## Background
A rental firm hires out nesting lines to furniture and joinery shops. It needs an infeed station for the router: a lift table that raises a stack of sheets to the router's bed, with a labelling unit that puts a printed label on every future part. The stations move between sites, and drivers push stacks hard against them.

## Goals
- Carry 2,000 kg of 1220 x 2440 mm sheets, 10 mm or thicker, in stacks up to 500 mm high.
- Hold the top sheet at the router's transfer height, 952 mm. A full lift takes at most 25 s.
- Take stacks from a fork truck (tines 50 mm thick) on one long side, with the load surface at 450 mm or lower. That side stays open.
- Place 60 x 40 mm labels, from rolls on 76 mm cores, to within 50 mm of any sheet edge, lengthwise or crosswise.
- Move the label at 35 m/min, press it with 80 N, and allow 0.5 kg for the tool. The slowest label takes 10 s.
- Land labels within 3 mm, though stacks arrive 10 mm out of place.

## Constraints
- 150 stations a year, at a production cost of €25,000.
- At most 4.1 m along the line, 2.7 m across and 1.8 m high, moving parts included; 1,300 kg empty.
- Supply: 400 V three-phase, 4 kW; air at 6 bar. The line's cabinet holds the drives and safety relay.
- Indoor use in wood dust. EN 1570-1 and EN 60204-1 apply.
- The table's rolling parts can be changed on site without taking its top off.
- The maker is a machine builder with welding, machining, sheet-metal and paint shops. It can buy castings, forgings, extrusions, mouldings, heat treatment, hydraulics and automation parts.

# The design

## What the brief turns into
The load surface must sink below 450 mm and rise to 942 mm for the last 10 mm sheet. I take 390 to 950 mm, which leaves room for a 560 mm stack. The worst lift case is the start from the bottom with 2,000 kg. The worst labelling case is the label farthest from the printer.

| Question | Chosen | Rejected, and why |
|---|---|---|
| Lift | Single hydraulic scissor | Four screw columns: four screws to synchronise, two of them beside the fork truck's path |
| Lift drive | Two cylinders | Screws: 55 kN each at the start, plus a brake, for a few short lifts an hour |
| Labeller | Arm cantilevered from one side beam | Gantry: a second beam 795 to 955 mm above the floor would bar the way of a full stack |
| Printer | Rides on the arm | Fixed at the beam's end: 2 x 2,380 mm at 583 mm/s is already 8.2 s |

A printer fixed at mid-beam would be quick enough, but X would have to return to it for every label. On the arm, its 15 kg also balances part of the overhang.

## Starting from almost flat
The arms measure 1,640 mm between pins and stand at 7.6° when closed. There the deck rises 4.75 mm for each millimetre of rod. Stack, deck and half the scissors weigh about 23 kN, so the cylinders need 23 x 4.75 = 110 kN. Two 80 mm bores have 10,053 mm², which gives 11 MPa. The relief valve opens at 16 MPa, or 160 kN.

The pump's 4.2 L/min moves the rods at 7 mm/s. They need 142 mm of their 150 mm stroke, so a full lift takes about 20 s.

Each cylinder pin carries 55 kN, spread over a 58 mm eye, in a fork whose lugs are centred 75 mm apart. A 35 mm pin then sees about 150 MPa in bending; normalised C45 yields at 305 MPa or more. Fatigue at its grease hole is still to be worked out. The pin is hardened against wear.

## Arms that fold into each other
Each arm is 200 mm deep. With its pins on the centreline of full-depth ends, each end would need 55 mm more height and the load surface would close at 500 mm. I put the pins on a diagonal, 45 mm from opposite edges. The closed arms then clear the feet and the deck plate by 4 mm.

The outer arms' foot tube crosses under the inner arms. A 25° taper at the arm ends clears its rounded corner by about 11 mm; a straight edge would run 17 mm into it.

Solid 50 mm arms would add about 330 kg and take the station to some 1,480 kg. I build each arm from two 6 mm plates and a 5 mm rim. With the stack off centre, the worst hub takes 6.4 kN x 0.81 m = 5.2 kNm and 51 kN of pull, which give about 75 MPa.

The centre pins are held from one side only, because the tube that the cylinders push on lies where a second support would go. The price is uneven pressure in the bushes: 18 MPa on average, up to about 73 MPa at the mouth.

## An arm over an open table
The beam is a 160 mm square tube on four posts. It carries two size 25 rails, 120 mm apart. With the head at the tip, the overhang's moment is about 440 Nm. That puts 3.7 kN on a pair of blocks, against a usual rating of 20 kN or more for one block.

The arm is an aluminium extrusion, 150 x 160 mm. The 19 kg head bends it by about 0.1 mm. A 160 x 160 x 5 steel tube would weigh 47 kg against 31 kg, and would still need rail seats. At 290 m a year the die pays for itself: webs and screw bosses come with the profile, and only the seats are milled.

## Moving and pressing the label

| Axis | Needed | Available |
|---|---|---|
| Lift | 110 kN | 160 kN |
| X | 123 kg at 2 m/s²: 250 N plus friction; 1.4 kN to stop in 15 mm | 1.0 kN rated, 3.0 kN peak |
| Y | 19 kg at 2 m/s²: 40 N plus friction; 360 N to stop in 9 mm | the same |
| Z down | 80 N | 63 N from a 20 mm bore at 2 bar, plus 17 N of weight |
| Z up | 17 N, and 5 N of tool allowance | 141 N at 6 bar |
| Swivel, for crosswise labels | 0.0003 kgm² x 50 rad/s² = 0.02 Nm | 1 Nm |

X and Y each have the same 750 W geared servo and 30-tooth pinion. Y could use a smaller one, but one drive means one spare and one price. At 35 m/min the motor turns at about 2,480 rpm, below its 3,000.

Z has 250 mm of stroke and meets the sheet after 198. The pad floats 4 mm on four springs, and the cylinder stalls on them, so bowed sheets and scatter in the lift's stop don't change the force.

Pushers that square up the whole stack would have to shift 2,000 kg. Two laser sensors find the top sheet's edges instead, and the controller moves the labels to suit. Y's travel allows for a stack that lies 10 mm too far from the fenders: labels still come to 49 mm from its far edge, where 2 mm less travel would leave 51 mm. From the limit switch at the tip to the buffer there are 10 mm, and Y stops in 9 mm. The buffer takes 12 J; the head brings 3.2 J at full speed.

## Materials and processes at 150 a year

| Pieces | Material | Process, and what it asks |
|---|---|---|
| Base, deck, side frame, beam | S235, some S355 | Sawn sections, welded |
| Arm plates, lugs, doublers | S355 | Laser-cut; lug eyes bored before welding on mandrels |
| Bosses, hubs | S355 | Turned with stock, bored in the single welded arm |
| Pins, axles, rollers | C45, 42CrMo4 | Turned, induction hardened, ground |
| Bushes | Phosphor bronze | Turned |
| Rail and rack seats | S235 flat bar | Milled on the beam after stress relief and straightening |
| Head plates | 6061-T6 | Laser-cut, then drilled or milled |
| Covers, cable trays, junction box | DC01 | Laser-cut and bent |
| Fenders | HDPE | Sawn and drilled |

The fenders are there for the drivers' knocks. Each is a 90 x 20 mm bar on three screws. Their faces stand 2 mm proud of the guide rollers above, so a stack set against them rises freely.

Cylinders, power pack, rails, racks, servos, printer, air parts, sensors and energy chains are bought.

## Lines, hoses and a deck that comes down
One energy chain runs behind the beam and a second beside the arm, with separators between power and signals. Motor and encoder cables run unbroken from sockets under the beam. The oil hose lies on the floor between the power unit and the base.

The closing deck passes the lifting loops with 6 mm to spare, less than a finger. It therefore sinks only while a pendant button is held. A flow regulator sets its speed at any load, and each cylinder has a burst valve.

A light sensor stops the top sheet at 952 mm. If it fails, the stack lifts a lever at 970 mm, which opens the pump contactor's circuit directly. The lever is 55 mm long and reaches 29 mm over the stack, or 19 mm if the stack lies 10 mm off. With 40 mm more, it would keep crosswise labels there 85 mm from the edge instead of 45 mm.

## Building and servicing it
1. Weld and bore the arms; weld the base, deck and side frame; mill the beam.
2. Join the scissors on a bench, slide them tilted into the base and pin them. The deck follows in the same way.
3. Anchor the side frame, then add beam, rails, saddle, arm, printer and head. The chains and the head's cover come last.

Every pin draws out by the thread of its grease nipple. With the deck propped, a roller comes out with its bushes.

## Check against the brief

| Target | Verdict |
|---|---|
| 2,000 kg | Cylinders met by calculation: 11 of 16 MPa; deck, foot tube, and fatigue of welds and pins not shown, to be worked out before release |
| 500 mm stack; surface at 450 mm | Met: 560 and 390 mm |
| 952 mm with 10 mm sheets | Met: surface reaches 950 mm |
| Lift in 25 s | Met by calculation: 20 s |
| 50 mm tines | Met: 60 mm high gaps |
| Open long side | Met: with the head at the printer, the arm parks about 190 mm beyond the stack's end |
| Labels to 50 mm from edges | Met: about 30 mm beside the trip lever, and 45 mm for crosswise labels there; elsewhere 39 mm at worst, or 49 mm if the stack lies 10 mm too far from the fenders |
| 35 m/min, 0.5 kg | Met by calculation |
| 80 N | To be tested: 80 N at 2 bar before friction, which the regulator has to make up for |
| Label in 10 s | To be tested: 7.5 s of movement, the rest for feeding |
| Within 3 mm | To be tested |
| 4.1 x 2.7 x 1.8 m | Met: about 3.7 x 2.42 x 1.6 m |
| 1,300 kg | Met on an estimate of about 1,150 kg |
| 400 V, 4 kW, 6 bar | Met: ratings add up to 3.9 kW, and the 2.2 kW pump gives at most 16 MPa x 0.07 L/s = 1.1 kW |
| Rollers changed with the deck on | Met |
| 60 x 40 mm labels, 76 mm cores | Met: 40 x 90 mm pad, 76 mm roll hanger |
| Hard-pushed stacks | Not shown: posts and anchors need a sum for the truck's push, which the buyer has yet to state |
| Moves between sites | Not shown: the lift's four loops need a sum for its weight |
| Wood dust | To be tested: guide blocks have wipers and the junction box a gasket, but rails and racks lie open |
| EN 1570-1, EN 60204-1 | To be assessed, above all the 6 mm gap at the loops: a trip edge around the deck isn't in the model |
| €25,000 | Not costed; served by sawn sections, one servo type and an air-driven Z |

Two weak spots remain. The centre bushes may wear at their mouths: their 73 MPa must be checked against the bronze's limit before release, and a longer bush or thicker pin drawn if it is too much. Lowering needs an operator at the button, which the buyer hasn't agreed to yet.

design.py (build123d, millimetres) builds the pieces and their assembly, and ends with product, the parts list, where each made piece names the folder of its shop programs. Its other words: bodies: what moves as one, the first standing still; joins: how the copies of a body hold; joints: a tree, each at 0 in the pose drawn; holds_by: the pair that keeps a setting, or hand, or load; lifts_off: kept on by its weight, or free to be pulled out; stops: copies that meet at the end of a range; loops: pins that close a linkage; couples: gears, screws, belts and cables; springs: their two ends; cables: drawn only; order: each copy with the way it comes from, and how far; show: about six seconds of the product at work; stands: false if it is held, hung or bolted down; mounted: what a wall, door or bench holds; along: threaded on before the wire is fixed; carries: the load of its use; yearly: how many are made in a year; spec: the ratings, loads, sizes and flows of such a product; drives: what moves each axis; tools: tool points with their payload; unit: two parts of one bought reducer or screw. Part 1 of 4:

FILE: design.py
"""Infeed station of a nesting line: a hydraulic scissor lift and a cantilevered labelling arm.

x runs across the sheet toward the side beam, y along it away from the router, z up.
The labeller's X axis travels along the beam (y), its Y axis along the arm (x).
"""
import math
from collections import defaultdict, namedtuple
from functools import cache

from build123d import *


# ---------------------------------------------------------------- sizes: stack and deck
SHEET_W, SHEET_L, SHEET_T, SHEETS = 1220, 2440, 25, 4
STACK_GAP, STACK_Y = 1, -65  # the stack is set down against the fenders
DECK_W, DECK_L, DECK_TOP, DECK_PLATE_T, DECK_PLATE_INSET = 1200, 2320, 760, 4, 12
DECK_CLOSED, DECK_RAISED = 330, 890
DECK_TUBE = (100, 80, 4)  # width, height, wall
DECK_RIB = (40, 80, 3)
DECK_CROSS_Y, DECK_RIB_X = (-920, 870), 70
TRACK, TRACK_L, TRACK_X = (100, 50, 8), 400, 270
BEARER, BEARER_L, BEARER_PITCH, BEARERS, BEARER_CAP_T = (80, 60, 3), 1154, 540, 5, 3

# ---------------------------------------------------------------- sizes: base
BASE_W, BASE_L, BASE_ANGLE = 1070, 1880, (50, 100, 8)
BASE_FOOT, BASE_ANCHOR = (250, 300, 10), (350, 865)  # one anchor a foot, inboard of the outer arms' path
FLOOR_PLATE_W, FLOOR_PLATE_T, FLOOR_PLATE_Y = 340, 6, 350
HOLD_DOWN, HOLD_DOWN_L, HOLD_DOWN_Y = (40, 8), 270, -755
STOP_POST_D, STOP_POST_WALL, STOP_POSTS = 40, 4, ((402, -911), (506, 380))
LOOP_D, LOOP_R, LOOP_LEG, LOOP_LEAN, LOOP_Y, LOOP_TOP = 10, 20, 185, 18, 700, 235
CHOCK, CHOCK_L, CHOCK_Y = (40, 30), 160, (350, 600)  # kept on the side frame, and laid behind the rollers for service
ANCHOR_HOLE, PACK_ANCHOR_HOLE = 18, 11  # for the site's M16 and M10 floor anchors

# ---------------------------------------------------------------- sizes: scissors
ARM_PINS, ARM_DEPTH, ARM_T, ARM_NOSE, ARM_TAPER = 1640, 200, 50, 45, 25
ARM_PLATE_T, ARM_STRIP_T, ARM_STRIP_R, ARM_STRIP_TAIL = 6, 5, 8, 40
OUTER_X, INNER_X, PIVOT_Y = 455, 350, 775
LUG_T, LUG_R, LUG_GAP, LUG_HEIGHT, LUG_FOOT = 15, 42, 60, 49, 150
BASE_LUG_GAP = 62  # the tie tube keeps the inner arms from springing, so the base's forks leave end play for the welded widths
PIN_D, CENTRE_PIN_D, PIN_PLAY, PIN_PROUD = 35, 40, 0.25, 12  # eyes and bosses are bored singly and welded on mandrels, which hold them in line to 0.2
PIVOT_PIN_L, AXLE_L, CENTRE_PIN_L = 89, 97, 158  # each is drawn out on its keeper's side, by the nipple's thread
GREASE_D = 4
KEEPER, KEEPER_BITE, KEEPER_PITCH = (22, 50, 6), 5, 28
BOSS_D, BOSS_L, HUB_D, INNER_HUB_L, OUTER_HUB_L, BOSS_PLAY = 70, 55, 80, 93, 79, 0.4
BUSH, CENTRE_BUSH = (41, 15, 52, 2), (48, 72, 70, 3)  # seat, length, flange, flange's thickness
BUSH_PRESS, BUSH_CLOSE = 0.07, 0.06  # a bush's interference, and what its bore loses as it is pressed in
ROLLER_D, ROLLER_W, SIDE_PLAY = 82, 38, 0.5  # a roller is captive between its arm and the wall of its track
FOOT_TUBE, FOOT_TUBE_AT = (100, 100, 8), (-700, -45)  # places on an arm: along it, across it
CENTRE_TUBE, TIE_TUBE, TIE_TUBE_AT = (120, 120, 8), (100, 100, 4), (-640, -30)
CENTRE_DOUBLER, FOOT_DOUBLER_U, FOOT_DOUBLER_T = (150, 150, 15), (-770, -625), 12  # spread the tubes' end moments over the arms
RAM_X, RAM_FOOT, RAM_EYE = 205, (-600, -50), (182, 95)
RAM_BORE, RAM_OD, RAM_ROD, RAM_CLOSED, RAM_STROKE, RAM_EYE_D, RAM_EYE_W = 80, 95, 45, 462, 150, 70, 58
LUG_LIP = 24

# ---------------------------------------------------------------- sizes: power unit
PACK_AT, HOOD, HOOD_T, HOOD_R = (-10, 1530), (400, 300, 375), 3, 3
HOOD_WINDOW, HOOD_WINDOW_Z, HOOD_MOTOR_HOLE, HOOD_CLEAR = (310, 255), 212, 200, 10
PACK_TRAY_H, PACK_TRAY_T, PACK_TRAY_R = 50, 6, 8
TANK, TANK_FOOT, TANK_BOLTS, PUMP_MOTOR_D, PUMP_MOTOR_L, PUMP_MOTOR_X = (320, 240, 200), 6.5, (356, 180), 175, 280, 50
PRESSURE_PORT, PORT_ELBOW = (-232, -45, 96), (19, 60)  # a G3/8 elbow turns the hose toward the lift: its corner; its diameter and reach
PENDANT, PENDANT_X, PENDANT_PITCH = (68, 170, 53), -130, 52  # lies on the hood, and is carried to the loading side

# ---------------------------------------------------------------- sizes: side frame
POST, POST_X, POST_Y, POST_L = (100, 100, 4), 840, (-1545, -815, 815, 1545), 740
POST_FOOT, POST_FOOT_HOLES = (280, 220, 20), (110, 85)
JACK_L = 50
POST_CAP, BEAM_PAD, BEAM_BOLTS = (190, 170, 15), (150, 170, 20), (110, 140)
TIE, TIE_Z = (100, 100, 3), 310
FENDER_POST, FENDER_POST_L, FENDER_Y = (100, 60, 3), 895, POST_Y[:3]
FENDER, FENDER_L, FENDER_Z, FENDER_PITCH, FENDER_BEVEL = (90, 20), 800, 505, 340, 45
BEAM, BEAM_L, BEAM_X, BEAM_Y = (160, 160, 5), 3410, 880, 75
BEAM_CAP, BEAM_CAP_BOLTS = (150, 150, 12), 100
STOP_PLATE, STOP_PLATE_UP, STOP_PLATE_CORNER = (230, 280, 10), 30, 8  # its top is level with its buffer's
Seat = namedtuple("Seat", "w bar h step shoulder")  # a flat bar, milled down to h beside a reference shoulder of that height and width
RAIL_PAD, RACK_PAD, X_GAUGE = Seat(32, 20, 15, 3, 6), Seat(20, 40, 32, 3, 4), 120
RAIL_PAD_L, RAIL_PAD_PITCH = 1130, 1140  # three bars under each rail, which the router reaches in two settings
LEDGE, LEDGE_Y, LEDGE_Z, LEDGE_BOLT_PITCH = (90, 60, 8), (-1630, 1210), 928, 390
GUIDE_D, GUIDE_H, GUIDE_LEAD, GUIDE_BACK, GUIDE_PITCH, GUIDE_ROWS = 50, 50, 6, 2, 55, ((-1610, 20), (-310, 28))  # the rollers stand GUIDE_BACK behind the fenders
EYE, EYE_Y, EYE_LEAD_X, GROMMET_D = (45, 62, 56), (-495, -395), 775, 10
TRANSFER_Z, TRIP_Z, TRIP_LEVER = 952, 970, (4, 55)  # the top sheet stops at the first height, and lifts the trip lever at the second
BUFFER, BUFFER_X, HEAD_BUFFER, BUFFER_STUD = (50, 40, 10), -45, (30, 25, 8), 10  # diameter, length, thread; half squeezed they take 45 and 12 J
FLAG, FLAG_T, FLAG_FOOT, FLAG_SCREWS, FLAG_PLAY = (40, 40, 22), 2, 25, 66, 3  # length, width, height; slotted feet set the trip point
RIVET_NUT, CLINCH_NUT = (9, 12), (8.7, 0.9, 11, 4)  # M6: hole and length; shank and body
STOP_STATION, STOP_Z = (68, 68, 53), 650

# ---------------------------------------------------------------- sizes: guides and drives
Guide = namedtuple("Guide", "rail_w rail_h hole head head_depth w h clear body length across along m thread")
SIZE_25 = Guide(23, 22, 7, 11, 9, 48, 40, 5.5, 58, 84, 35, 35, 6, 8)  # size 25 profile rail and narrow block
SIZE_20 = Guide(20, 17.5, 6, 9.5, 8.5, 44, 30, 4.6, 50.5, 77.5, 32, 36, 5, 7)  # size 20
RAIL_PITCH, X_RAIL_L, Y_RAIL_L = 60, 3390, 1920
MODULE, TEETH, BACKLASH, REDUCTION = 1.5, 30, 0.1, 10
RACK, RACK_HOLE_PITCH, RACK_HOLE_Y = 17, 125, -8.5
X_RACK_TEETH, Y_RACK_TEETH = (-334, 296), (-238, 136)  # gaps, counted from the one in mesh
PINION_L, PINION_FACE, PINION_HUB, PINION_GAP = 46, 23, 40, 6  # a pinion ends 2 or more short of its rack's seat
SHAFT_D, SHAFT_L, KEY_W, KEY_TOP, KEYWAY_TOP = 20, 50, 6, 12.5, 12.8  # DIN 6885 key
REDUCER_FLANGE, REDUCER_PILOT, REDUCER_PCD, REDUCER_L = 90, 80, 100, 90
SERVO_W, SERVO_L, ENCODER_L = 80, 105, 25  # 80 mm servo flange
MOTOR_PLATE, MOTOR_SLOTS, MOTOR_SLOT_PLAY, PINION_HOLE = (140, 96, 12), (116, 72), 3, 56

# ---------------------------------------------------------------- sizes: saddle and arm
SADDLE_X, SADDLE_Y, SADDLE_T, X_BLOCK_Y = (790, 1000), (-70, 405), 20, (-5, 255)  # blocks and drive stand back from the edges that meet the buffers
X_DRIVE = (870, 335)
GUARD_X, GUARD_Y, GUARD_Z, GUARD_T, GUARD_SCREW_X = (838, 888), 308, 977, 2, (846, 861)
RISER, RISER_X, ARM_BOLT_PITCH, ARM_BOLT_Y, DOWEL_D, DOWEL_L, DOWEL_SEAT = (200, 140, 45), 890, 56, (26, 137), 10, 70, 12
BOOM_X, BOOM_Y, BOOM_W, BOOM_H = (-690, 1250), 60, 150, 160
BOOM_RECESS, BOOM_STEP, BOOM_FRONT, BOOM_WALL, BOOM_WEB, BOOM_BOSS = 4, 2, 12, 4, 3, (36, 26, 24)
BOOM_GROOVES, BOOM_GROOVE, BOOM_RECESSES, BOOM_WEB_AT = (66, 116), (8, 1), ((30, 99), (114, 130)), (92, 80)
Y_RAIL_Z, Y_DRIVE_Z, Y_DRIVE_X = (18, 142), 75, -15  # heights above the arm's underside
END_PLATE_T, END_PLATE_Y, END_PLATE_Z = 12, (-29, 154), (-25, 170)
END_SCREWS, Y_BUFFER = ((26, 12), (137, 12), (22, 148), (137, 148)), (-13, 58)
COVER_T, COVER_R, END_COVER_DEPTH, END_COVER_SCREW_Z = 1.2, 1.5, 24, (40, 120)
SHELF_X, SHELF_Y, SHELF_Z, SHELF_T, SHELF_R, SHELF_LIP = 1650, (-335, 30), 923, 4, 4, 35
SHELF_TAB_Y, SHELF_TAPER, ROOT_FOOT = -65, 1150, (-385, 25, 80)
PRINTER, PRINTER_AT, PRINTER_FOOT, PRINTER_FEET = (385, 270, 390), (1237, -175), 8, (260, 210)
SHIM, PRINTER_PLAY = (7, 13, 2), 4  # shims set the peel edge's height, and slots its gap to the pad
PRINTER_SILL, PRINTER_BEZEL, PRINTER_WINDOW, PRINTER_WINDOW_AT = 85, 22, (295, 92), (185, 322)
PEEL_OUT, PEEL_GAP, PEELER_X = 38, 1, 4  # the dispensing edge stands out, so that the head ends on its buffer and not on the printer
ASSIST_Y, ASSIST_TUBE, ASSIST_JETS, ASSIST_VALVE_AT = 34, (6, 80, -18, 37), (-24, -8, 8, 24), (1200, -70)  # tube: diameter, length, height, reach
X_RANGE, Y_TIP = [-1500, 1315], -592
X_TRIP, Y_TRIP = 5, 3  # the limit switches trip so far outside the ranges, and the buffers follow 27 and at least 10 further on
X_FLAG_Z, Y_FLAG_Y = (915, 868), 84  # the X flags sit low on the beam's back, under the printer shelf's path
CHAIN_W, CHAIN_H, CHAIN_R, CHAIN_PITCH = 66, 36, 100, 45
Y_CHAIN_Y, Y_CHAIN_BEND, Y_CHAIN_ENDS = 253, 735, (240, 60)  # where the bend lies, the fixed end and the towed end
X_CHAIN_X, X_CHAIN_BEND, X_CHAIN_ENDS, X_CHAIN_Z = 1050, 1060, (115, 340), 630
TRAY_T, TRAY_R, TRAY_W, TRAY_H, Y_TRAY_X, Y_TRAY_DROP, Y_TRAY_LAP = 2, 1, 72, 36, (200, 1240), 40, 24
X_TRAY_Y, X_TRAY_W, X_TRAY_R, TRAY_ARM_Y, BRACKET_T, BRACKET_R = (75, 1750), 75, 2, (200, 950, 1690), 5, 5
TRAY_ARM_W, TRAY_ARM_TOP, X_TOW_Y, Y_TOW_W = 60, 845, (225, 395), 66
CABLE_REST, CABLE_REST_X = (25, 75, 35), (400, 700)  # width, reach, height

# ---------------------------------------------------------------- sizes: head
HEAD_X, Y_BLOCK_X, Y_PLATE_T, Y_PLATE_Z = (-72, 165), (-15, 115), 12, (-7, 215)
HEAD_COVER_Y, HEAD_COVER_Z, HEAD_COVER_W, HEAD_COVER_STEP = (-250, 30, 218), (1050, 1415), 124, 1283  # its lower edge passes over the stop plate and buffer at the router's end
HEAD_SHELF_T, HEAD_SHELF_Y, HEAD_SHELF_STEP = 10, 290, (58, 212)
STRIKER, STRIKER_X, STRIKER_Z = (16, 52, 30), (-60, 162), 68  # meet the buffers, and keep fingers from the Y pinion
Z_MOUNT_X, Z_MOUNT_T, Z_MOUNT_Z = 40, 12, (1100, 1230, 1285, 1405)
PAD_AT, PAD_UP, PAD, FACING_T = (130, -190), 1150, (40, 90, 17), 1  # for labels of 40 x 60, which lie between the screws
PAD_GROOVE, PAD_GROOVE_X, PAD_GROOVE_L, PAD_HOLE_D, PAD_HOLE_Y = (3, 2), (-15, -5, 5, 15), 48, 1, (-24, -12, 0, 12, 24)
PAD_SCREWS, PAD_GAP, PAD_FLOAT, CARRIER_T, SPRING_POCKET, PAD_RECESS = (26, 75), 8, 4, 12, (9, 4), (10, 9)
SPRING_WIRE, SPRING_OD, SPRING_COILS, SPRING_FREE = 0.8, 8, 5, 18
SWIVEL, SWIVEL_FLANGE, SWIVEL_DROP, SWIVEL_BRACKET, SWIVEL_BRACKET_X = (46, 76, 36), 30, 12, (100, 84, 10), -25  # the bracket runs 3 clear of the Z mount
Z_BODY, Z_TOOL, Z_GAP, Z_STROKE, Z_BORE, Z_GUIDES = (36, 83, 287), (30, 81, 10), 6, 250, 20, 54  # guided cylinder; it stalls on the sheet with 50 of stroke left
REED_Z = (21.5, 21.5 + Z_STROKE)  # where the piston's magnet stands at each end; the lower switch reports a missed sheet
SENSOR_D, SENSOR_L, SENSOR_GAP = 12, 55, 2  # M12 x 1 inductive switch
LIFT_SENSOR_LEAD = 10  # a lift switch trips on the roller's flank, this far ahead of its crown
Y_SENSORS, X_SENSORS = ((46, 92), (69, 76), (92, 92)), ((245, 903), (280, 925), (250, 868))  # home, lower limit, upper limit
BOARD, BOARD_R, BOARD_HOLES, SPACER_H = (100, 80, 1.6), 3, (90, 70), 10
SOCKET_PITCH, SOCKET_ROWS, TRUNK_AT = 18, (-30, -13, 8), (0, 30)  # two rows of sensor sockets and one of valve sockets
HEAD_BOARD_AT, VALVES_AT, EJECTOR_AT, GREASER_AT = (-15, 85), (-15, 175), (135, 62), (125, 150)
Z_NOZZLE = (-60, 1135)
EDGE_SENSOR, HEAD_EDGE_AT, ARM_EDGE_X = (44, 32, 20), (-19, 1155), -480  # they find the top sheet's edges, to which the labels' places are shifted and turned

# ---------------------------------------------------------------- sizes: junction box and supplies
BOX, BOX_T, BOX_R, BOX_AT, BOX_LIP, BOX_END_INSET, LID_SCREWS = (300, 250, 110), 2, 2, (-40, 375), 26, 4, (240, 220)
GASKET_T, GASKET_END_W = 3, 12  # the lid's spacers let it be squeezed by a third
TOP_GLANDS, LOW_GLANDS, BOX_BOARD_AT, TERMINALS_AT = (-105, 35, 70, 105), (-119, -85, -51, -17, 17, 51, 85, 119), (70, 50), (-55, 40)
AIR_UNIT_Y, AIR_UNIT_SCREWS = -620, 176  # leaves 300 free in front of the line connector
PLUG_PLATE, PLUG_PLATE_Y, MOTOR_SOCKETS, SIGNAL_SOCKETS = (140, 50, 150), -300, ((0, -65), (45, -65)), ((-45, -120), (0, -120), (45, -120))  # width, foot, drop
TERMINAL, TERMINALS, CONNECTOR_WINDOW, CONNECTOR_Z = (5.2, 102, 58), 20, (82, 34), 50
EARTH_TAG, SADDLE_EARTH, HEAD_EARTH = (12, 1, 20), (970, 310), (135, 215)  # across, thick, long

# ---------------------------------------------------------------- what follows from the sizes
EAST, WEST, NORTH, SOUTH, UP, DOWN = (1, 0, 0), (-1, 0, 0), (0, 1, 0), (0, -1, 0), (0, 0, 1), (0, 0, -1)
SIDES = (-1, 1)
DECK_UNDER = DECK_TOP - DECK_PLATE_T
DECK_TUBE_Z = DECK_UNDER - DECK_TUBE[1] / 2
DECK_CROSS_L = DECK_W - 2 * DECK_TUBE[0]
DECK_RIB_L = DECK_CROSS_Y[1] - DECK_CROSS_Y[0] - DECK_RIB[0]
BEARER_Y = [(k - (BEARERS - 1) / 2) * BEARER_PITCH for k in range(BEARERS)]
STACK_Z = DECK_TOP + BEARER[1]
BASE_Z = BASE_FOOT[2]
BASE_TOP, BASE_FLOOR = BASE_Z + BASE_ANGLE[1], BASE_Z + BASE_ANGLE[2]
STOP_POST_L = DECK_CLOSED - DECK_PLATE_T - DECK_TUBE[1] - BASE_FLOOR
PIVOT_Z = BASE_Z + LUG_HEIGHT
PIN_V = ARM_DEPTH / 2 - ARM_NOSE
PIN_U = math.sqrt(ARM_PINS**2 / 4 - PIN_V**2)
RAM_LUG_X = [side * (RAM_X + k * (LUG_GAP + LUG_T) / 2) for side in SIDES for k in SIDES]
BEAM_Z = POST_FOOT[2] + POST_L + POST_CAP[2] + BEAM_PAD[2] + BEAM[1] / 2
BEAM_TOP = BEAM_Z + BEAM[1] / 2
X_RAIL_Z = BEAM_TOP + RAIL_PAD.h
X_RAIL_X = [BEAM_X + side * X_GAUGE / 2 for side in SIDES]
SADDLE_Z = X_RAIL_Z + SIZE_25.h
SADDLE_TOP = SADDLE_Z + SADDLE_T
BOOM_Z = SADDLE_TOP + RISER[2]
BOOM_L, BOOM_MID = BOOM_X[1] - BOOM_X[0], sum(BOOM_X) / 2
PITCH_R, TOOTH_PITCH = MODULE * TEETH / 2, math.pi * MODULE
PRINTER_Z = SHELF_Z + SHIM[2]
Y_PLATE_BACK = BOOM_Y - SIZE_20.h
Y_PLATE_FRONT = Y_PLATE_BACK - Y_PLATE_T
HEAD_SHELF_Z = BOOM_Z + Y_PLATE_Z[1]
HEAD_SHELF_TOP = HEAD_SHELF_Z + HEAD_SHELF_T
CARRIER_Z = PAD_UP + FACING_T + PAD[2] + PAD_GAP
SWIVEL_Z = CARRIER_Z + CARRIER_T + SWIVEL_DROP + SWIVEL_BRACKET[2]
Z_AXIS_X = Z_MOUNT_X + Z_MOUNT_T + Z_BODY[0] / 2
Z_BODY_Z = SWIVEL_Z + Z_TOOL[2] + Z_GAP
Y_CHAIN_Z = BOOM_Z + BOOM_H - Y_TRAY_DROP + TRAY_T
CHAIN_RISE = 2 * CHAIN_R
SPRING_FITTED = PAD_GAP + SPRING_POCKET[1]
INNER_HUB_X = OUTER_X + BOSS_L / 2 - OUTER_HUB_L - SIDE_PLAY - CENTRE_BUSH[3]
LEDGE_L = LEDGE_Y[1] - LEDGE_Y[0]
TIE_L = [b - a - POST[0] for a, b in zip(POST_Y, POST_Y[1:])]
POST_CAP_X = BEAM_X - 5
FENDER_BACK = POST_CAP_X - POST_CAP[0] / 2 - FENDER_POST[1]
FENCE_X = FENDER_BACK - FENDER[1]
STACK_X, GUIDE_X = FENCE_X - STACK_GAP - SHEET_W / 2, FENCE_X + GUIDE_BACK + GUIDE_D / 2
Y_RANGE = [Y_TIP, PRINTER_AT[0] - PEEL_OUT - PEEL_GAP - PAD[0] / 2 - PAD_AT[0]]  # it ends at the pickup
X_LIMITS, Y_LIMITS = ([end + side * trip for end, side in zip(travel, SIDES)] for travel, trip in ((X_RANGE, X_TRIP), (Y_RANGE, Y_TRIP)))
LABEL_Y, PEEL_Z = PAD_AT[1] - PRINTER_AT[1], PAD_UP - PRINTER_Z - 1
TRIP_PIVOT = (-8, TRIP_Z + TRIP_LEVER[0] / 2 - LEDGE_Z)


def facing(point, z=UP, x=None):
    """A place whose z axis points along z."""
    return Location(Plane(origin=point, z_dir=z, x_dir=x))


def spot(place, *point):
    """Where a point of a placed piece lies."""
    return (place * Pos(*point)).position


def heading(place, way):
    """Where a direction of a placed piece points."""
    return spot(place, *way) - place.position


def scissors(deck_top):
    """The frames of the outer and the inner arms, and the rollers' y, with the deck at this height."""
    rise = deck_top - DECK_PLATE_T - LUG_HEIGHT - PIVOT_Z
    reach = math.sqrt(ARM_PINS**2 - rise**2)
    lean = math.atan2(rise, reach) - math.atan2(PIN_V, PIN_U)
    centre = (0, PIVOT_Y - reach / 2, PIVOT_Z + rise / 2)
    return facing(centre, EAST, (0, math.cos(lean), math.sin(lean))), facing(centre, WEST, (0, -math.cos(lean), math.sin(lean))), PIVOT_Y - reach


def ram_line(deck_top):
    """From a cylinder's foot pin to its rod pin."""
    outer, inner, _ = scissors(deck_top)
    return spot(inner, *RAM_EYE, 0) - spot(outer, *RAM_FOOT, 0)


def grid(w, h, z=0, at=(0, 0)):
    """The four corners of a hole pattern."""
    return [(at[0] + i * w / 2, at[1] + j * h / 2, z) for i in SIDES for j in SIDES]


def row(length, pitch):
    """Evenly spaced places, centred on a length."""
    count = int((length - pitch / 2) // pitch) + 1
    return [(k - (count - 1) / 2) * pitch for k in range(count)]


SOCKETS = [((k - 1.5) * SOCKET_PITCH, y) for y in SOCKET_ROWS for k in range(4)]
OUTER, INNER, ROLLER_Y = scissors(DECK_TOP)
DECK_PIN_Z = DECK_UNDER - LUG_HEIGHT
RAM_WAY, RAM_L = ram_line(DECK_TOP).normalized(), ram_line(DECK_TOP).length
RAM_FOOT_AT, RAM_EYE_AT = spot(OUTER, *RAM_FOOT, 0), spot(INNER, *RAM_EYE, 0)
ARMS = [frame * Pos(0, 0, side * x) for frame, x in ((OUTER, OUTER_X), (INNER, -INNER_X)) for side in SIDES]
DRIVES = [facing((*X_DRIVE, SADDLE_TOP + MOTOR_PLATE[2]), UP, EAST), facing((Y_DRIVE_X, Y_PLATE_FRONT - MOTOR_PLATE[2], BOOM_Z + Y_DRIVE_Z), SOUTH, UP)]
BOX_BACK = facing((POST_X + TIE[0] / 2, *BOX_AT), EAST, NORTH)
BOX_ENDS = [BOX_BACK * facing((side * (BOX[0] / 2 - BOX_END_INSET - BOX_T), 0, 0), (side, 0, 0), (0, side, 0)) for side in SIDES]
PRINTER_BOLTS = grid(*PRINTER_FEET, at=(PRINTER_AT[0] + PRINTER[0] / 2, PRINTER_AT[1]))
BEAM_ENDS = [facing((BEAM_X, BEAM_Y + side * BEAM_L / 2, BEAM_Z), (0, side, 0), (-side, 0, 0)) for side in SIDES]

# ---------------------------------------------------------------- where each copy stands
AT = {
    # base
    "Base foot": [facing((i * BASE_W / 2, j * BASE_L / 2, BASE_Z / 2), (0, 0, i * j), (-i, 0, 0)) for j in SIDES for i in SIDES],
    "Base side": [Rot(0, 0, turn) * Pos(0, -BASE_W / 2, BASE_Z) for turn in (-90, 90)],
    "Base end": [Rot(0, 0, turn) * Pos(0, -BASE_L / 2, BASE_Z) for turn in (0, 180)],
    "Floor plate": [Pos(0, FLOOR_PLATE_Y, BASE_Z)],
    "Hold-down bar": [facing((side * (BASE_W / 2 - BASE_ANGLE[2] - HOLD_DOWN[0] / 2), HOLD_DOWN_Y, BASE_TOP - HOLD_DOWN[1]), UP, NORTH) for side in SIDES],
    "Stop post": [Pos(side * x, y, BASE_FLOOR) for x, y in STOP_POSTS for side in SIDES],
    "Lifting loop": [facing((i * (BASE_W + LOOP_D) / 2, j * LOOP_Y, LOOP_TOP - LOOP_R), EAST, NORTH) for j in SIDES for i in SIDES],
    "Hose tee": [Pos(0, FLOOR_PLATE_Y, BASE_Z + FLOOR_PLATE_T)],
    "Pivot lug": [facing((side * (x + k * (gap + LUG_T) / 2), PIVOT_Y, z), (-side, 0, 0), root)
                  for x, gap, z, root in ((INNER_X, BASE_LUG_GAP, PIVOT_Z, DOWN), (OUTER_X, LUG_GAP, DECK_PIN_Z, UP)) for side in SIDES for k in SIDES],
    # scissors: arms 1 and 2 are the outer pair
    "Arm plate": [arm * Pos(0, 0, k * (ARM_T - ARM_PLATE_T) / 2) for arm in ARMS for k in SIDES],
    "Arm strip": [arm * Rot(0, 0, turn) for arm in ARMS for turn in (0, 180)],
    "Pivot boss": [arm * Pos(end * PIN_U, end * PIN_V, BOSS_L / 2) for arm, end in zip(ARMS, (1, 1, -1, -1))],
    "Axle boss": [facing((side * (OUTER_X - BOSS_L / 2), ROLLER_Y, PIVOT_Z), (-side, 0, 0), UP) for side in SIDES]
    + [facing((side * (INNER_X + BOSS_L / 2), ROLLER_Y, DECK_PIN_Z), (side, 0, 0), DOWN) for side in SIDES],
    "Outer hub": [facing(OUTER.position + Vector(side * (OUTER_X + BOSS_L / 2), 0, 0), (side, 0, 0), UP) for side in SIDES],
    "Inner hub": [facing(OUTER.position + Vector(side * INNER_HUB_X, 0, 0), (side, 0, 0), UP) for side in SIDES],
    "Foot doubler": [OUTER * Pos(0, 0, side * (OUTER_X - (ARM_T + FOOT_DOUBLER_T) / 2)) for side in SIDES],
    "Centre doubler": [INNER * Pos(0, 0, -side * (INNER_X - (ARM_T + CENTRE_DOUBLER[2]) / 2)) for side in SIDES],
    "Foot tube": [OUTER * facing((*FOOT_TUBE_AT, 0), NORTH, UP)],
    "Centre tube": [INNER * facing((0, 0, 0), NORTH, UP)],
    "Tie tube": [INNER * facing((*TIE_TUBE_AT, 0), NORTH, UP)],
    "Foot lug": [OUTER * Pos(*RAM_FOOT, x) for x in RAM_LUG_X],
    "Rod lug": [INNER * Pos(*RAM_EYE, -x) for x in RAM_LUG_X],
    "Cylinder barrel": [facing(RAM_FOOT_AT + Vector(side * RAM_X, 0, 0), RAM_WAY, (-side, 0, 0)) for side in SIDES],
    "Cylinder rod": [facing(RAM_EYE_AT + Vector(side * RAM_X, 0, 0), RAM_WAY, (-side, 0, 0)) for side in SIDES],
    "Pivot pin": [facing(Vector(side * (x - gap / 2 - LUG_T), at[1], at[2]), (-side, 0, 0), keeper) for x, gap, at, keeper in (
        (INNER_X, BASE_LUG_GAP, (0, PIVOT_Y, PIVOT_Z), DOWN), (OUTER_X, LUG_GAP, (0, PIVOT_Y, DECK_PIN_Z), UP),
        (RAM_X, LUG_GAP, tuple(RAM_FOOT_AT), heading(OUTER, WEST)), (RAM_X, LUG_GAP, tuple(RAM_EYE_AT), heading(INNER, WEST))) for side in SIDES],
    # deck
    "Deck plate": [Pos(0, 0, DECK_UNDER)],
    "Deck side": [Rot(0, 0, turn) * Pos(0, (DECK_TUBE[0] - DECK_W) / 2, DECK_TUBE_Z) for turn in (-90, 90)],
    "Deck end": [Rot(0, 0, turn) * Pos(0, (DECK_TUBE[0] - DECK_L) / 2, DECK_TUBE_Z) for turn in (0, 180)],
    "Deck cross tube": [Pos(0, y, DECK_TUBE_Z) for y in DECK_CROSS_Y],
    "Deck rib": [facing((side * DECK_RIB_X, sum(DECK_CROSS_Y) / 2, DECK_TUBE_Z), UP, NORTH) for side in SIDES],
    "Deck track": [facing((side * TRACK_X, DECK_CROSS_Y[0] + (DECK_RIB[0] + TRACK_L) / 2, DECK_UNDER - TRACK[0] / 2), (side, 0, 0), NORTH) for side in SIDES],
    "Bearer": [Pos(0, y, DECK_TOP + BEARER[1] / 2) for y in BEARER_Y],
    "Bearer cap": [facing((side * BEARER_L / 2, y, DECK_TOP + BEARER[1] / 2), (side, 0, 0), NORTH) for side in SIDES for y in BEARER_Y],
    "Sheet": [Pos(STACK_X, STACK_Y, STACK_Z + k * SHEET_T) for k in range(SHEETS - 1)],
    "Top sheet": [Pos(STACK_X, STACK_Y, STACK_Z + (SHEETS - 1) * SHEET_T)],
    # power unit
    "Pack tray": [Pos(*PACK_AT, 0)],
    "Pack hood": [Pos(*PACK_AT, 0)],
    "Pack back": [facing((PACK_AT[0], PACK_AT[1] + HOOD[1] / 2, 0), SOUTH, EAST)],
    **{name: [Pos(*PACK_AT, PACK_TRAY_T)] for name in ("Oil tank", "Pump motor", "Valve block", "Lowering coil")},
    "Pendant": [Pos(PACK_AT[0] + PENDANT_X, PACK_AT[1], HOOD[2])],
    "Pendant button": [Pos(PACK_AT[0] + PENDANT_X, PACK_AT[1] - PENDANT_PITCH, HOOD[2])],
    # side frame
    "Post foot": [Pos(POST_X, y, 0) for y in POST_Y],
    "Post": [facing((POST_X, y, POST_FOOT[2] + POST_L / 2), NORTH if y == POST_Y[0] else WEST, UP) for y in POST_Y],
    "Post cap": [Pos(POST_CAP_X, y, POST_FOOT[2] + POST_L) for y in POST_Y],
    "Short tie": [facing((POST_X, sum(POST_Y[k:k + 2]) / 2, TIE_Z), UP, NORTH) for k in (0, 2)],
    "Long tie": [facing((POST_X, sum(POST_Y[1:3]) / 2, TIE_Z), UP, NORTH)],
    "Chock": [facing((POST_X + TIE[0] / 2, y, TIE_Z), EAST, NORTH) for y in CHOCK_Y],
    **{name: [facing((POST_X, POST_Y[3] + POST[0] / 2, STOP_Z), NORTH, UP), facing((POST_X + POST[0] / 2, POST_Y[0], STOP_Z), EAST, UP)] for name in ("Stop station", "Stop button")},
    "Fender post": [facing((FENDER_BACK + FENDER_POST[1] / 2, y, POST_FOOT[2] + FENDER_POST_L / 2), WEST, UP) for y in FENDER_Y],
    "Fender": [facing((FENDER_BACK, y, FENDER_Z), WEST, UP) for y in FENDER_Y],
    "Beam": [facing((BEAM_X, BEAM_Y, BEAM_Z), UP, NORTH)],
    "Beam pad": [Pos(BEAM_X, y, POST_FOOT[2] + POST_L + POST_CAP[2]) for y in POST_Y],
    "Beam cap": BEAM_ENDS,
    "Stop plate": [end * Pos(0, 0, BEAM_CAP[2]) for end in BEAM_ENDS],
    "Rail pad": [facing((x, BEAM_Y + k * RAIL_PAD_PITCH, BEAM_TOP), UP, NORTH) for x in X_RAIL_X for k in (-1, 0, 1)],
    "Rack pad": [facing((X_DRIVE[0] + PITCH_R - RACK_HOLE_Y, X_DRIVE[1] + sum(X_RACK_TEETH) / 2 * TOOTH_PITCH, BEAM_TOP), UP, NORTH)],
    "X rail": [facing((x, BEAM_Y, X_RAIL_Z), UP, NORTH) for x in X_RAIL_X],
    "X rack": [facing((X_DRIVE[0] + PITCH_R, X_DRIVE[1], BEAM_TOP + RACK_PAD.h), UP, NORTH)],
    "Roller ledge": [facing((BEAM_X - BEAM[0] / 2, sum(LEDGE_Y) / 2, LEDGE_Z), DOWN, SOUTH)],
    "Guide roller": [Pos(GUIDE_X, first + k * GUIDE_PITCH, LEDGE_Z) for first, count in GUIDE_ROWS for k in range(count)],
    "Stack sensor": [Pos(GUIDE_X + 6, EYE_Y[0], LEDGE_Z)],
    "Trip switch": [Pos(GUIDE_X + 6, EYE_Y[1], LEDGE_Z)],
    "Trip lever": [facing((GUIDE_X + 6 + TRIP_PIVOT[0], EYE_Y[1], LEDGE_Z + TRIP_PIVOT[1]), NORTH, WEST)],
    "Grommet": [Pos(EYE_LEAD_X, y, LEDGE_Z) for y in EYE_Y],
    "Flag": [facing((BEAM_X + BEAM[0] / 2, limit + y + side * FLAG[0] / 2, z), EAST, NORTH) for limit, (y, _), z, side in zip(X_LIMITS, X_SENSORS[1:], X_FLAG_Z, SIDES)]
    + [Pos(limit + x + side * FLAG[0] / 2, Y_FLAG_Y, BOOM_Z + BOOM_H) for limit, (x, _), side in zip(Y_LIMITS, Y_SENSORS[1:], SIDES)],
    "Tray arm": [Pos(BEAM_X + BEAM[0] / 2, y, X_CHAIN_Z - TRAY_T) for y in TRAY_ARM_Y],
    "X tray": [facing((X_CHAIN_X, sum(X_TRAY_Y) / 2, X_CHAIN_Z - TRAY_T), UP, NORTH)],
    "X chain bend": [facing((X_CHAIN_X, X_CHAIN_BEND, X_CHAIN_Z), UP, NORTH)],
    "X chain end": [facing((X_CHAIN_X, y, X_CHAIN_Z + rise), UP, NORTH) for y, rise in zip(X_CHAIN_ENDS, (0, CHAIN_RISE))],
    "Junction box": [BOX_BACK],
    "Connector end": BOX_ENDS[:1],
    "Box end": BOX_ENDS[1:],
    "Box lid": [BOX_BACK * Pos(0, 0, BOX[2] + SHIM[2])],
    "Lid gasket": [BOX_BACK * Pos(0, 0, BOX[2] + SHIM[2] - GASKET_T)],
    "Lid spacer": [BOX_BACK * Pos(*point) for point in grid(*LID_SCREWS, BOX[2])],
    "Terminal strip": [BOX_BACK * Pos(*TERMINALS_AT, BOX_T)],
    "Line connector": [BOX_ENDS[0] * Pos(0, CONNECTOR_Z, BOX_T)],
    "Gland": [BOX_BACK * facing((u, way * BOX[1] / 2, BOX[2] / 2), (0, way, 0)) for way, places in ((1, TOP_GLANDS), (-1, LOW_GLANDS)) for u in places],
    # earth: lift base, side frame, saddle, head, box, lid
    "Earth tag": [facing((BASE_W / 2 - 135, FLOOR_PLATE_Y - FLOOR_PLATE_W / 2 + 30, BASE_Z + FLOOR_PLATE_T), UP, SOUTH), Pos(POST_X + 75, POST_Y[1], POST_FOOT[2]),
                  Pos(*SADDLE_EARTH, SADDLE_TOP), facing((*HEAD_EARTH, HEAD_SHELF_TOP), UP, NORTH),
                  BOX_ENDS[1] * facing((-20, BOX[2] / 2, 0), DOWN, WEST), BOX_BACK * facing((70, -20, BOX[2] + SHIM[2]), DOWN, SOUTH)],
    **{name: [facing((POST_X + TIE[0] / 2, AIR_UNIT_Y, TIE_Z), EAST, NORTH)] for name in ("Air unit", "Shut-off valve", "Dump valve")},
    "Plug plate": [Pos(BEAM_X, PLUG_PLATE_Y, BEAM_Z - BEAM[1] / 2)],
    **{name: [facing((BEAM_X + x, PLUG_PLATE_Y, BEAM_Z - BEAM[1] / 2 + z), SOUTH) for x, z in places] for name, places in (("Motor socket", MOTOR_SOCKETS), ("Signal socket", SIGNAL_SOCKETS))},
    "Base board": [BOX_BACK * Pos(*BOX_BOARD_AT, BOX_T + SPACER_H)],
    # saddle and arm
    "X block": [facing((x, y, X_RAIL_Z), UP, NORTH) for x in X_RAIL_X for y in X_BLOCK_Y],
    "Saddle": [Pos(0, 0, SADDLE_Z)],
    "Pinion guard": [Pos(0, 0, GUARD_Z)],
    "Riser": [Pos(RISER_X, BOOM_Y + sum(ARM_BOLT_Y) / 2, SADDLE_TOP)],
    "Arm": [Pos(BOOM_MID, BOOM_Y, BOOM_Z)],
    "Y rail": [facing((BOOM_MID, BOOM_Y, BOOM_Z + z), SOUTH, EAST) for z in Y_RAIL_Z],
    "Y rack": [facing((Y_DRIVE_X, BOOM_Y, BOOM_Z + Y_DRIVE_Z + PITCH_R), SOUTH, WEST)],
    "Tip plate": [facing((BOOM_X[0] - END_PLATE_T, BOOM_Y, BOOM_Z), EAST, NORTH)],
    "Root plate": [facing((BOOM_X[1], BOOM_Y, BOOM_Z), EAST, NORTH)],
    "End cover": [facing((x + side * END_COVER_DEPTH, BOOM_Y + sum(END_PLATE_Y) / 2, BOOM_Z), (-side, 0, 0), (0, -side, 0)) for x, side in zip(BOOM_X, SIDES)],
    "Printer shelf": [Pos(0, 0, SHELF_Z - SHELF_T)],
    "Printer shim": [Pos(x, y, SHELF_Z) for x, y, _ in PRINTER_BOLTS],
    **{name: [Pos(*PRINTER_AT, PRINTER_Z)] for name in ("Printer chassis", "Printer cover", "Printer window", "Printer display", "Label roll", "Ribbon")},
    "Assist tube": [facing((PRINTER_AT[0] + PEELER_X, PRINTER_AT[1] + ASSIST_Y, PRINTER_Z + PEEL_Z), WEST, UP)],
    "Assist valve": [Pos(*ASSIST_VALVE_AT, SHELF_Z)],
    "X tow bracket": [Pos(SADDLE_X[1], sum(X_TOW_Y) / 2, X_CHAIN_Z + CHAIN_RISE)],
    "Cable rest": [Pos(x, BOOM_Y + BOOM_W, BOOM_Z) for x in CABLE_REST_X],
    "Y tray": [Pos(sum(Y_TRAY_X) / 2, Y_CHAIN_Y, Y_CHAIN_Z - TRAY_T)],
    "Y chain bend": [Pos(Y_CHAIN_BEND, Y_CHAIN_Y, Y_CHAIN_Z)],
    "Y chain end": [Pos(x, Y_CHAIN_Y, Y_CHAIN_Z + rise) for x, rise in zip(Y_CHAIN_ENDS, (0, CHAIN_RISE))],
    # both drives: X, then Y
    "Motor plate": [drive * Pos(0, 0, -MOTOR_PLATE[2]) for drive in DRIVES],
    **{name: DRIVES for name in ("Reducer", "Reducer shaft", "Servo", "Servo rotor")},
    "Pinion": [drive * Pos(0, 0, -PINION_GAP - PINION_L) for drive in DRIVES],
    # head
    "Y block": [facing((x, BOOM_Y, BOOM_Z + z), SOUTH, EAST) for z in Y_RAIL_Z for x in Y_BLOCK_X],
    "Y plate": [facing((0, Y_PLATE_BACK, BOOM_Z), SOUTH, EAST)],
    "Striker": [facing((x - side * STRIKER[0] / 2, Y_PLATE_BACK, BOOM_Z + STRIKER_Z), NORTH, EAST) for x, side in zip(STRIKER_X, SIDES)],
    "Head shelf": [Pos(0, 0, HEAD_SHELF_Z)],
    "Z mount": [facing((Z_MOUNT_X, 0, 0), EAST, NORTH)],
    "Head cover": [facing((HEAD_X[0] - COVER_T, 0, 0), EAST, NORTH)],
    "Y tow bracket": [Pos(Y_CHAIN_ENDS[1], Y_CHAIN_Y, HEAD_SHELF_TOP)],
    "Head board": [Pos(*HEAD_BOARD_AT, HEAD_SHELF_TOP + SPACER_H)],
    "Valve island": [Pos(*VALVES_AT, HEAD_SHELF_TOP)],
    "Ejector": [Pos(*EJECTOR_AT, HEAD_SHELF_TOP)],
    "Greaser": [Pos(*GREASER_AT, HEAD_SHELF_TOP)],
    "Air nozzle": [facing((Z_MOUNT_X + Z_MOUNT_T, *Z_NOZZLE), EAST, NORTH)],
    "Edge sensor": [facing((Z_MOUNT_X + Z_MOUNT_T, *HEAD_EDGE_AT), EAST, NORTH), facing((ARM_EDGE_X, BOOM_Y + BOOM_W, BOOM_Z + BOOM_BOSS[2] / 2), NORTH, WEST)],
    "Z cylinder": [Pos(Z_AXIS_X, PAD_AT[1], Z_BODY_Z)],
    "Z rod": [Pos(Z_AXIS_X, PAD_AT[1], SWIVEL_Z)],
    "Swivel bracket": [Pos(*PAD_AT, SWIVEL_Z - SWIVEL_BRACKET[2])],
    "Swivel body": [Pos(*PAD_AT, SWIVEL_Z)],
    "Swivel table": [Pos(*PAD_AT, SWIVEL_Z)],
    "Pad carrier": [Pos(*PAD_AT, CARRIER_Z)],
    "Pad": [Pos(*PAD_AT, PAD_UP + FACING_T)],
    "Pad facing": [Pos(*PAD_AT, PAD_UP)],
    "Pad spring": [Pos(*point) for point in grid(*PAD_SCREWS, CARRIER_Z - PAD_GAP, PAD_AT)],
    "Pad fitting": [facing((PAD_AT[0], PAD_AT[1] + PAD[1] / 2, PAD_UP + FACING_T + PAD[2] / 2), NORTH, UP)],
}
AT["Centre pin"], AT["Roller axle"], AT["Centre bush"] = AT["Outer hub"], AT["Axle boss"], AT["Inner hub"]
AT["Pad screw"] = [spring * facing((0, 0, SPRING_FITTED), DOWN) for spring in AT["Pad spring"]]
AT["Roller"] = [axle * Pos(0, 0, -BOSS_L - SIDE_PLAY - BUSH[3]) for axle in AT["Roller axle"]]
AT["Bush"] = [end for name, length in (("Pivot boss", BOSS_L), ("Roller", ROLLER_W)) for seat in AT[name] for end in (seat, seat * Pos(0, 0, -length) * Rot(180, 0, 0))]
PINS = [(pin, d) for name, d in (("Pivot pin", PIN_D), ("Roller axle", PIN_D), ("Centre pin", CENTRE_PIN_D)) for pin in AT[name]]
AT["Keeper"] = [pin * Pos(d / 2 - KEEPER_BITE + KEEPER[0] / 2, 0, 0) for pin, d in PINS]
AT["Grease nipple"] = [pin * Pos(0, 0, PIN_PROUD) for pin, _ in PINS]
AT["Buffer"] = [plate * facing((BUFFER_X, SADDLE_Z + SADDLE_T / 2 - BEAM_Z, 0), DOWN) for plate in AT["Stop plate"]]
AT["Head buffer"] = [facing((x, BOOM_Y + Y_BUFFER[0], BOOM_Z + Y_BUFFER[1]), (-side, 0, 0)) for x, side in zip(BOOM_X, SIDES)]
LIFT_SENSOR_Y = [scissors(height)[2] + side * LIFT_SENSOR_LEAD for height, side in zip((DECK_CLOSED, DECK_RAISED), SIDES)]
AT["Switch"] = (
    [Pos(AT["Hold-down bar"][1].position.X, round(y), PIVOT_Z + ROLLER_D / 2 + SENSOR_GAP) for y in LIFT_SENSOR_Y]
    + [facing((BEAM_X + BEAM[0] / 2 + FLAG[2] + SENSOR_GAP, y, z), EAST) for y, z in X_SENSORS]
    + [Pos(x, y, BOOM_Z + BOOM_H + FLAG[2] + SENSOR_GAP) for x, y in Y_SENSORS])
SWITCH_NUT_LIFT = [HOLD_DOWN[1]] * 2 + [SADDLE_X[1] + BRACKET_T - AT["Switch"][2].position.X] * 3 + [HEAD_SHELF_TOP - AT["Switch"][5].position.Z] * 3
AT["Switch nut"] = [switch * Pos(0, 0, lift) for switch, lift in zip(AT["Switch"], SWITCH_NUT_LIFT)]
AT["Gland nut"] = [gland * facing((0, 0, -BOX_T), DOWN) for gland in AT["Gland"]]
BOARDS = AT["Base board"] + AT["Head board"]
AT["Spacer"] = [board * Pos(*point) for board in BOARDS for point in grid(*BOARD_HOLES, -SPACER_H)]
AT["Spacer nut"] = [spacer * facing((0, 0, -BOX_T), DOWN) for spacer in AT["Spacer"][:4]]
AT["Dowel"] = [Pos(RISER_X + side * ARM_BOLT_PITCH, BOOM_Y + y, SADDLE_TOP - DOWEL_SEAT) for side, y in zip(SIDES, ARM_BOLT_Y)]
AT["Jack screw"] = [Pos(POST_X + k * POST_FOOT_HOLES[0], y - k * POST_FOOT_HOLES[1], JACK_L + 1) for y in POST_Y for k in SIDES]
AT["Jack nut"] = [Pos(jack.position.X, jack.position.Y, POST_FOOT[2]) for jack in AT["Jack screw"]]
AT["Set screw"] = [pinion * facing((KEY_TOP + 6, 0, PINION_L - 14), EAST) for pinion in AT["Pinion"]]

# ---------------------------------------------------------------- holes and screws
PITCH = {3: 0.5, 4: 0.7, 5: 0.8, 6: 1, 8: 1.25, 10: 1.5, 12: 1.75, 16: 2}
CLEARANCE = {3: 3.4, 4: 4.5, 5: 5.5, 6: 6.6, 8: 9, 10: 11, 12: 13.5}
WASHER = (6.4, 12, 1.6)  # ISO 7089 M6
COUNTERBORE = {4: (8, 4.5), 5: (10, 5.5), 6: (11, 6.5), 8: (15, 8.5), 10: (18, 10.5)}
Bore = namedtuple("Bore", "at along d depth pitch blind fit head", defaults=(0, False, False, None))
HOLES = defaultdict(list)  # piece: its holes, in its own coordinates; a hole with a pitch is tapped, one with a fit reamed
SCREWS = {}  # name: standard, diameter, length


def tidy(vector):
    return tuple(round(v, 3) + 0.0 for v in vector)


def holes(piece, points, d, depth, along=DOWN, **kind):
    """Lists holes in a piece, each once."""
    for point in points:
        middle = Vector(point) + Vector(along) * depth / 2
        if all((Vector(h.at) + Vector(h.along) * h.depth / 2 - middle).length > 0.1 or h.d != d for h in HOLES[piece]):
            HOLES[piece].append(Bore(tidy(point), tidy(along), d, depth, **kind))


def transfer(piece, point, along, d, depth, **kind):
    """Lists a hole, given where it lies in the station, in the nearest copy of a piece."""
    back = min(AT[piece], key=lambda place: (place.position - point).length).inverse()
    holes(piece, [spot(back, *point)], d, depth, heading(back, along), **kind)


def socket_for(places, piece, m, depth, pitch=None, blind=False):
    """Tapped holes for parts that screw in with a stud of their own."""
    for place in places:
        transfer(piece, place.position, heading(place, DOWN), m, depth, pitch=pitch or PITCH[m], blind=blind)


def bolt(name, screw, piece, points, grip, into, thread, along=DOWN, head=None, blind=False, hole=None, through=None, copies=slice(None), washer=None, nut=None, insert=None):
    """Screws through each copy of a piece into another, into nuts behind it or into rivet nuts in its wall: the clearance holes, the tapped holes and the screws' places."""
    _, m, _ = SCREWS[name] = screw
    if hole != 0:
        holes(piece, points, hole or CLEARANCE[m], grip, along, head=head)
    places = AT[piece][copies]
    for place, other in zip(places, into if isinstance(into, list) else [into] * len(places)):
        way = heading(place, along)
        for point in (spot(place, *p) for p in points):
            seat, face = facing(point + way * (head[1] if head else 0), -way), point + way * (grip + (through[1] if through else 0))
            AT.setdefault(name, []).append(seat * Pos(0, 0, WASHER[2] if washer else 0))
            if washer:
                AT.setdefault(washer, []).append(seat)
            if through:
                transfer(through[0], point + way * grip, way, CLEARANCE[m], through[1])
            if nut:
                transfer(other, face, way, CLINCH_NUT[0] if nut == "Clinch nut" else CLEARANCE[m], thread)
                AT.setdefault(nut, []).append(facing(face + way * thread, way))
            elif insert:
                transfer(other, face, way, RIVET_NUT[0], thread)
                AT.setdefault(insert, []).append(facing(face, -way))
            else:
                transfer(other, face, way, m, thread, pitch=PITCH[m], blind=blind)


def clear_for(places, piece, d, depth):
    """Plain holes for parts that pass through a wall."""
    for place in places:
        transfer(piece, place.position, heading(place, DOWN), d, depth)


def cap(m, length):
    return "ISO4762", m, length


def button(m, length):
    return "ISO7380", m, length


def rack_holes(teeth):
    return [(sum(teeth) / 2 * TOOTH_PITCH + x, RACK_HOLE_Y, RACK) for x in row((teeth[1] - teeth[0]) * TOOTH_PITCH, RACK_HOLE_PITCH)]


# lift
bolt("Keeper screw", cap(6, 16), "Keeper", [(0, side * KEEPER_PITCH / 2, KEEPER[2]) for side in SIDES], KEEPER[2],
     ["Pivot lug"] * 4 + ["Foot lug"] * 2 + ["Rod lug"] * 2, LUG_T, copies=slice(0, 8))

bolt("Boss screw", cap(6, 16), "Keeper", [(0, side * KEEPER_PITCH / 2, KEEPER[2]) for side in SIDES], KEEPER[2],
     ["Axle boss"] * 4 + ["Outer hub"] * 2, 12, blind=True, copies=slice(8, 14))
for pin, reach in (("Pivot pin", LUG_T + LUG_GAP / 2), ("Roller axle", BOSS_L + SIDE_PLAY + BUSH[3] + ROLLER_W / 2), ("Centre pin", OUTER_HUB_L + 12)):
    holes(pin, [(0, 0, PIN_PROUD)], 10, 8, pitch=1, blind=PIN_PROUD + reach - 6)
    holes(pin, [((CENTRE_PIN_D if pin == "Centre pin" else PIN_D) / 2, 0, -reach)], GREASE_D, (CENTRE_PIN_D if pin == "Centre pin" else PIN_D) / 2, WEST)
bolt("Tee screw", cap(5, 35), "Hose tee", [(side * 22, 12, 30) for side in SIDES], 30, "Floor plate", FLOOR_PLATE_T)
socket_for(AT["Switch nut"][:2], "Hold-down bar", SENSOR_D, HOLD_DOWN[1], 1)
bolt("Hood screw", ("ISO4017", 6, 10), "Pack hood", [(x, -HOOD[1] / 2, 30) for x in (-160, 160)], HOOD_T, "Pack tray", PACK_TRAY_T, NORTH)
bolt("Rear hood screw", ("ISO4017", 6, 10), "Pack back", [(x, 30, 0) for x in (-160, 160)], HOOD_T, "Pack tray", PACK_TRAY_T, UP)
bolt("Tank screw", ("ISO4017", 5, 12), "Oil tank", grid(*TANK_BOLTS, TANK_FOOT), TANK_FOOT, "Pack tray", PACK_TRAY_T)
for piece, t in (("Oil tank", TANK_FOOT), ("Pack tray", PACK_TRAY_T)):
    holes(piece, [(side * TANK_BOLTS[0] / 2, 0, t) for side in SIDES], PACK_ANCHOR_HOLE, t)
# side frame
socket_for(AT["Jack nut"], "Post foot", 16, POST_FOOT[2])
bolt("Beam screw", cap(12, 30), "Post cap", grid(*BEAM_BOLTS, at=(5, 0)), POST_CAP[2], "Beam pad", BEAM_PAD[2], UP)
bolt("Fender screw", button(6, 20), "Fender", [(k * FENDER_PITCH, 0, FENDER[1]) for k in (-1, 0, 1)], FENDER[1], "Fender post", FENDER_POST[2], head=(14, 12), hole=8,
     washer="Fender washer", insert="Fender rivet nut")
bolt("Stop screw", cap(6, 16), "Stop station", [(side * 22, side * 22, STOP_STATION[2]) for side in SIDES], STOP_STATION[2], "Post", POST[2], head=(11, 48), insert="Post rivet nut")
bolt("Chock screw", cap(6, 40), "Chock", [(side * 50, 0, CHOCK[1]) for side in SIDES], CHOCK[1], "Long tie", TIE[2], insert="Tie rivet nut")
bolt("Stop plate screw", ("ISO4017", 10, 20), "Stop plate", grid(BEAM_CAP_BOLTS, BEAM_CAP_BOLTS, STOP_PLATE[2]), STOP_PLATE[2], "Beam cap", BEAM_CAP[2])
bolt("X rail screw", cap(6, 25), "X rail", [(x, 0, SIZE_25.rail_h) for x in row(X_RAIL_L, RAIL_PITCH)], SIZE_25.rail_h, "Rail pad", RAIL_PAD.h,
     head=(SIZE_25.head, SIZE_25.head_depth), hole=SIZE_25.hole)
bolt("X rack screw", cap(5, 20), "X rack", rack_holes(X_RACK_TEETH), RACK, "Rack pad", 11, head=(9.5, 6), blind=True, hole=6)
bolt("Ledge screw", cap(6, 20), "Roller ledge", [(x, LEDGE[2], 30) for x in row(LEDGE_L, LEDGE_BOLT_PITCH)], LEDGE[2], "Beam", BEAM[2], SOUTH, insert="Beam rivet nut")
socket_for(AT["Guide roller"], "Roller ledge", 8, LEDGE[2])
for piece in ("Stack sensor", "Trip switch"):
    bolt("Stack sensor screw", cap(4, 20), piece, [(8, side * 24, 14) for side in SIDES], 14, "Roller ledge", LEDGE[2])
clear_for(AT["Grommet"], "Roller ledge", GROMMET_D, LEDGE[2])
socket_for(AT["Buffer"], "Stop plate", BUFFER[2], STOP_PLATE[2])
FLAG_SLOTS = [(side * FLAG_SCREWS / 2, 0, FLAG_T) for side in SIDES]
bolt("Flag screw", button(5, 8), "Flag", FLAG_SLOTS, FLAG_T, "Beam", BEAM[2], hole=0, copies=slice(0, 2))
bolt("Arm flag screw", button(5, 12), "Flag", FLAG_SLOTS, FLAG_T, "Arm", 12, blind=True, hole=0, copies=slice(2, 4))
bolt("Tray arm screw", cap(5, 10), "Tray arm", [(BRACKET_T, side * 16, TRAY_ARM_TOP - X_CHAIN_Z - 15) for side in SIDES], BRACKET_T, "Beam", BEAM[2], WEST)
bolt("X tray screw", button(5, 8), "X tray", [(y - sum(X_TRAY_Y) / 2, 0, TRAY_T) for y in TRAY_ARM_Y], TRAY_T, "Tray arm", BRACKET_T)
bolt("Air unit screw", cap(6, 16), "Air unit", [(side * AIR_UNIT_SCREWS / 2, 0, 4) for side in SIDES], 4, "Long tie", TIE[2], insert="Tie rivet nut")
bolt("Plug plate screw", cap(5, 10), "Plug plate", [(side * 45, 36, -BRACKET_T) for side in SIDES], BRACKET_T, "Beam", BEAM[2], UP)
socket_for(AT["Motor socket"], "Plug plate", 20, BRACKET_T, 1.5)
socket_for(AT["Signal socket"], "Plug plate", 16, BRACKET_T, 1.5)
# junction box and earth
bolt("Box screw", button(6, 12), "Junction box", grid(240, 50, BOX_T, (0, TIE_Z - BOX_AT[1])), BOX_T, "Long tie", TIE[2], insert="Tie rivet nut")
bolt("Lid screw", button(6, 10), "Box lid", grid(*LID_SCREWS, BOX_T), BOX_T, "Junction box", BOX_T, through=("Lid spacer", SHIM[2]), nut="Clinch nut")
bolt("Terminal screw", button(4, 8), "Terminal strip", [(side * 60, 0, 2) for side in SIDES], 2, "Junction box", BOX_T, nut="Terminal nut")
bolt("Connector screw", cap(4, 10), "Line connector", grid(103, 32, 4), 4, "Connector end", BOX_T, nut="Connector nut")
clear_for(AT["Gland"], "Junction box", 16.2, BOX_T)
clear_for(AT["Spacer"][:4], "Junction box", CLEARANCE[3], BOX_T)
for k, (piece, depth, kind) in enumerate((("Floor plate", FLOOR_PLATE_T, {}), ("Post foot", POST_FOOT[2], {}), ("Saddle", SADDLE_T, {}), ("Head shelf", HEAD_SHELF_T, {}),
                                          ("Box end", BOX_T, {"nut": "Earth nut"}), ("Box lid", BOX_T, {"nut": "Earth nut"}))):
    bolt("Earth screw", cap(6, 10), "Earth tag", [(0, 0, EARTH_TAG[1])], EARTH_TAG[1], piece, depth, copies=slice(k, k + 1), **kind)
# saddle and arm
bolt("X block screw", cap(6, 20), "Saddle", [p for x in X_RAIL_X for y in X_BLOCK_Y for p in grid(SIZE_25.across, SIZE_25.along, SADDLE_T, (x, y))],
     SADDLE_T, "X block", SIZE_25.thread, head=COUNTERBORE[6])
bolt("Arm screw", cap(10, 75), "Saddle", [(RISER_X + k * ARM_BOLT_PITCH, BOOM_Y + y, 0) for k in (-1.5, -0.5, 0.5, 1.5) for y in ARM_BOLT_Y],
     SADDLE_T, "Arm", BOOM_BOSS[2], UP, COUNTERBORE[10], through=("Riser", RISER[2]))
for dowel in AT["Dowel"]:
    transfer("Saddle", spot(dowel, 0, 0, DOWEL_SEAT), DOWN, DOWEL_D, DOWEL_SEAT, fit=True, blind=2)
    transfer("Riser", spot(dowel, 0, 0, DOWEL_SEAT), UP, DOWEL_D, RISER[2], fit=True)
    transfer("Arm", spot(dowel, 0, 0, DOWEL_SEAT + RISER[2]), UP, DOWEL_D, DOWEL_L - DOWEL_SEAT - RISER[2] + 1, fit=True, blind=0.5)
bolt("Guard screw", button(5, 10), "Pinion guard", [(x, SADDLE_Y[1] + GUARD_T, SADDLE_Z + SADDLE_T / 2 - GUARD_Z) for x in GUARD_SCREW_X], GUARD_T, "Saddle", 10, SOUTH, blind=True)
bolt("Cable rest screw", cap(6, 16), "Cable rest", [(0, BRACKET_T, BOOM_BOSS[2] / 2)], BRACKET_T, "Arm", 13, SOUTH, blind=True)
bolt("Y rail screw", cap(5, 20), "Y rail", [(x, 0, SIZE_20.rail_h) for x in row(Y_RAIL_L, RAIL_PITCH)], SIZE_20.rail_h, "Arm", 12,
     head=(SIZE_20.head, SIZE_20.head_depth), blind=True, hole=SIZE_20.hole)
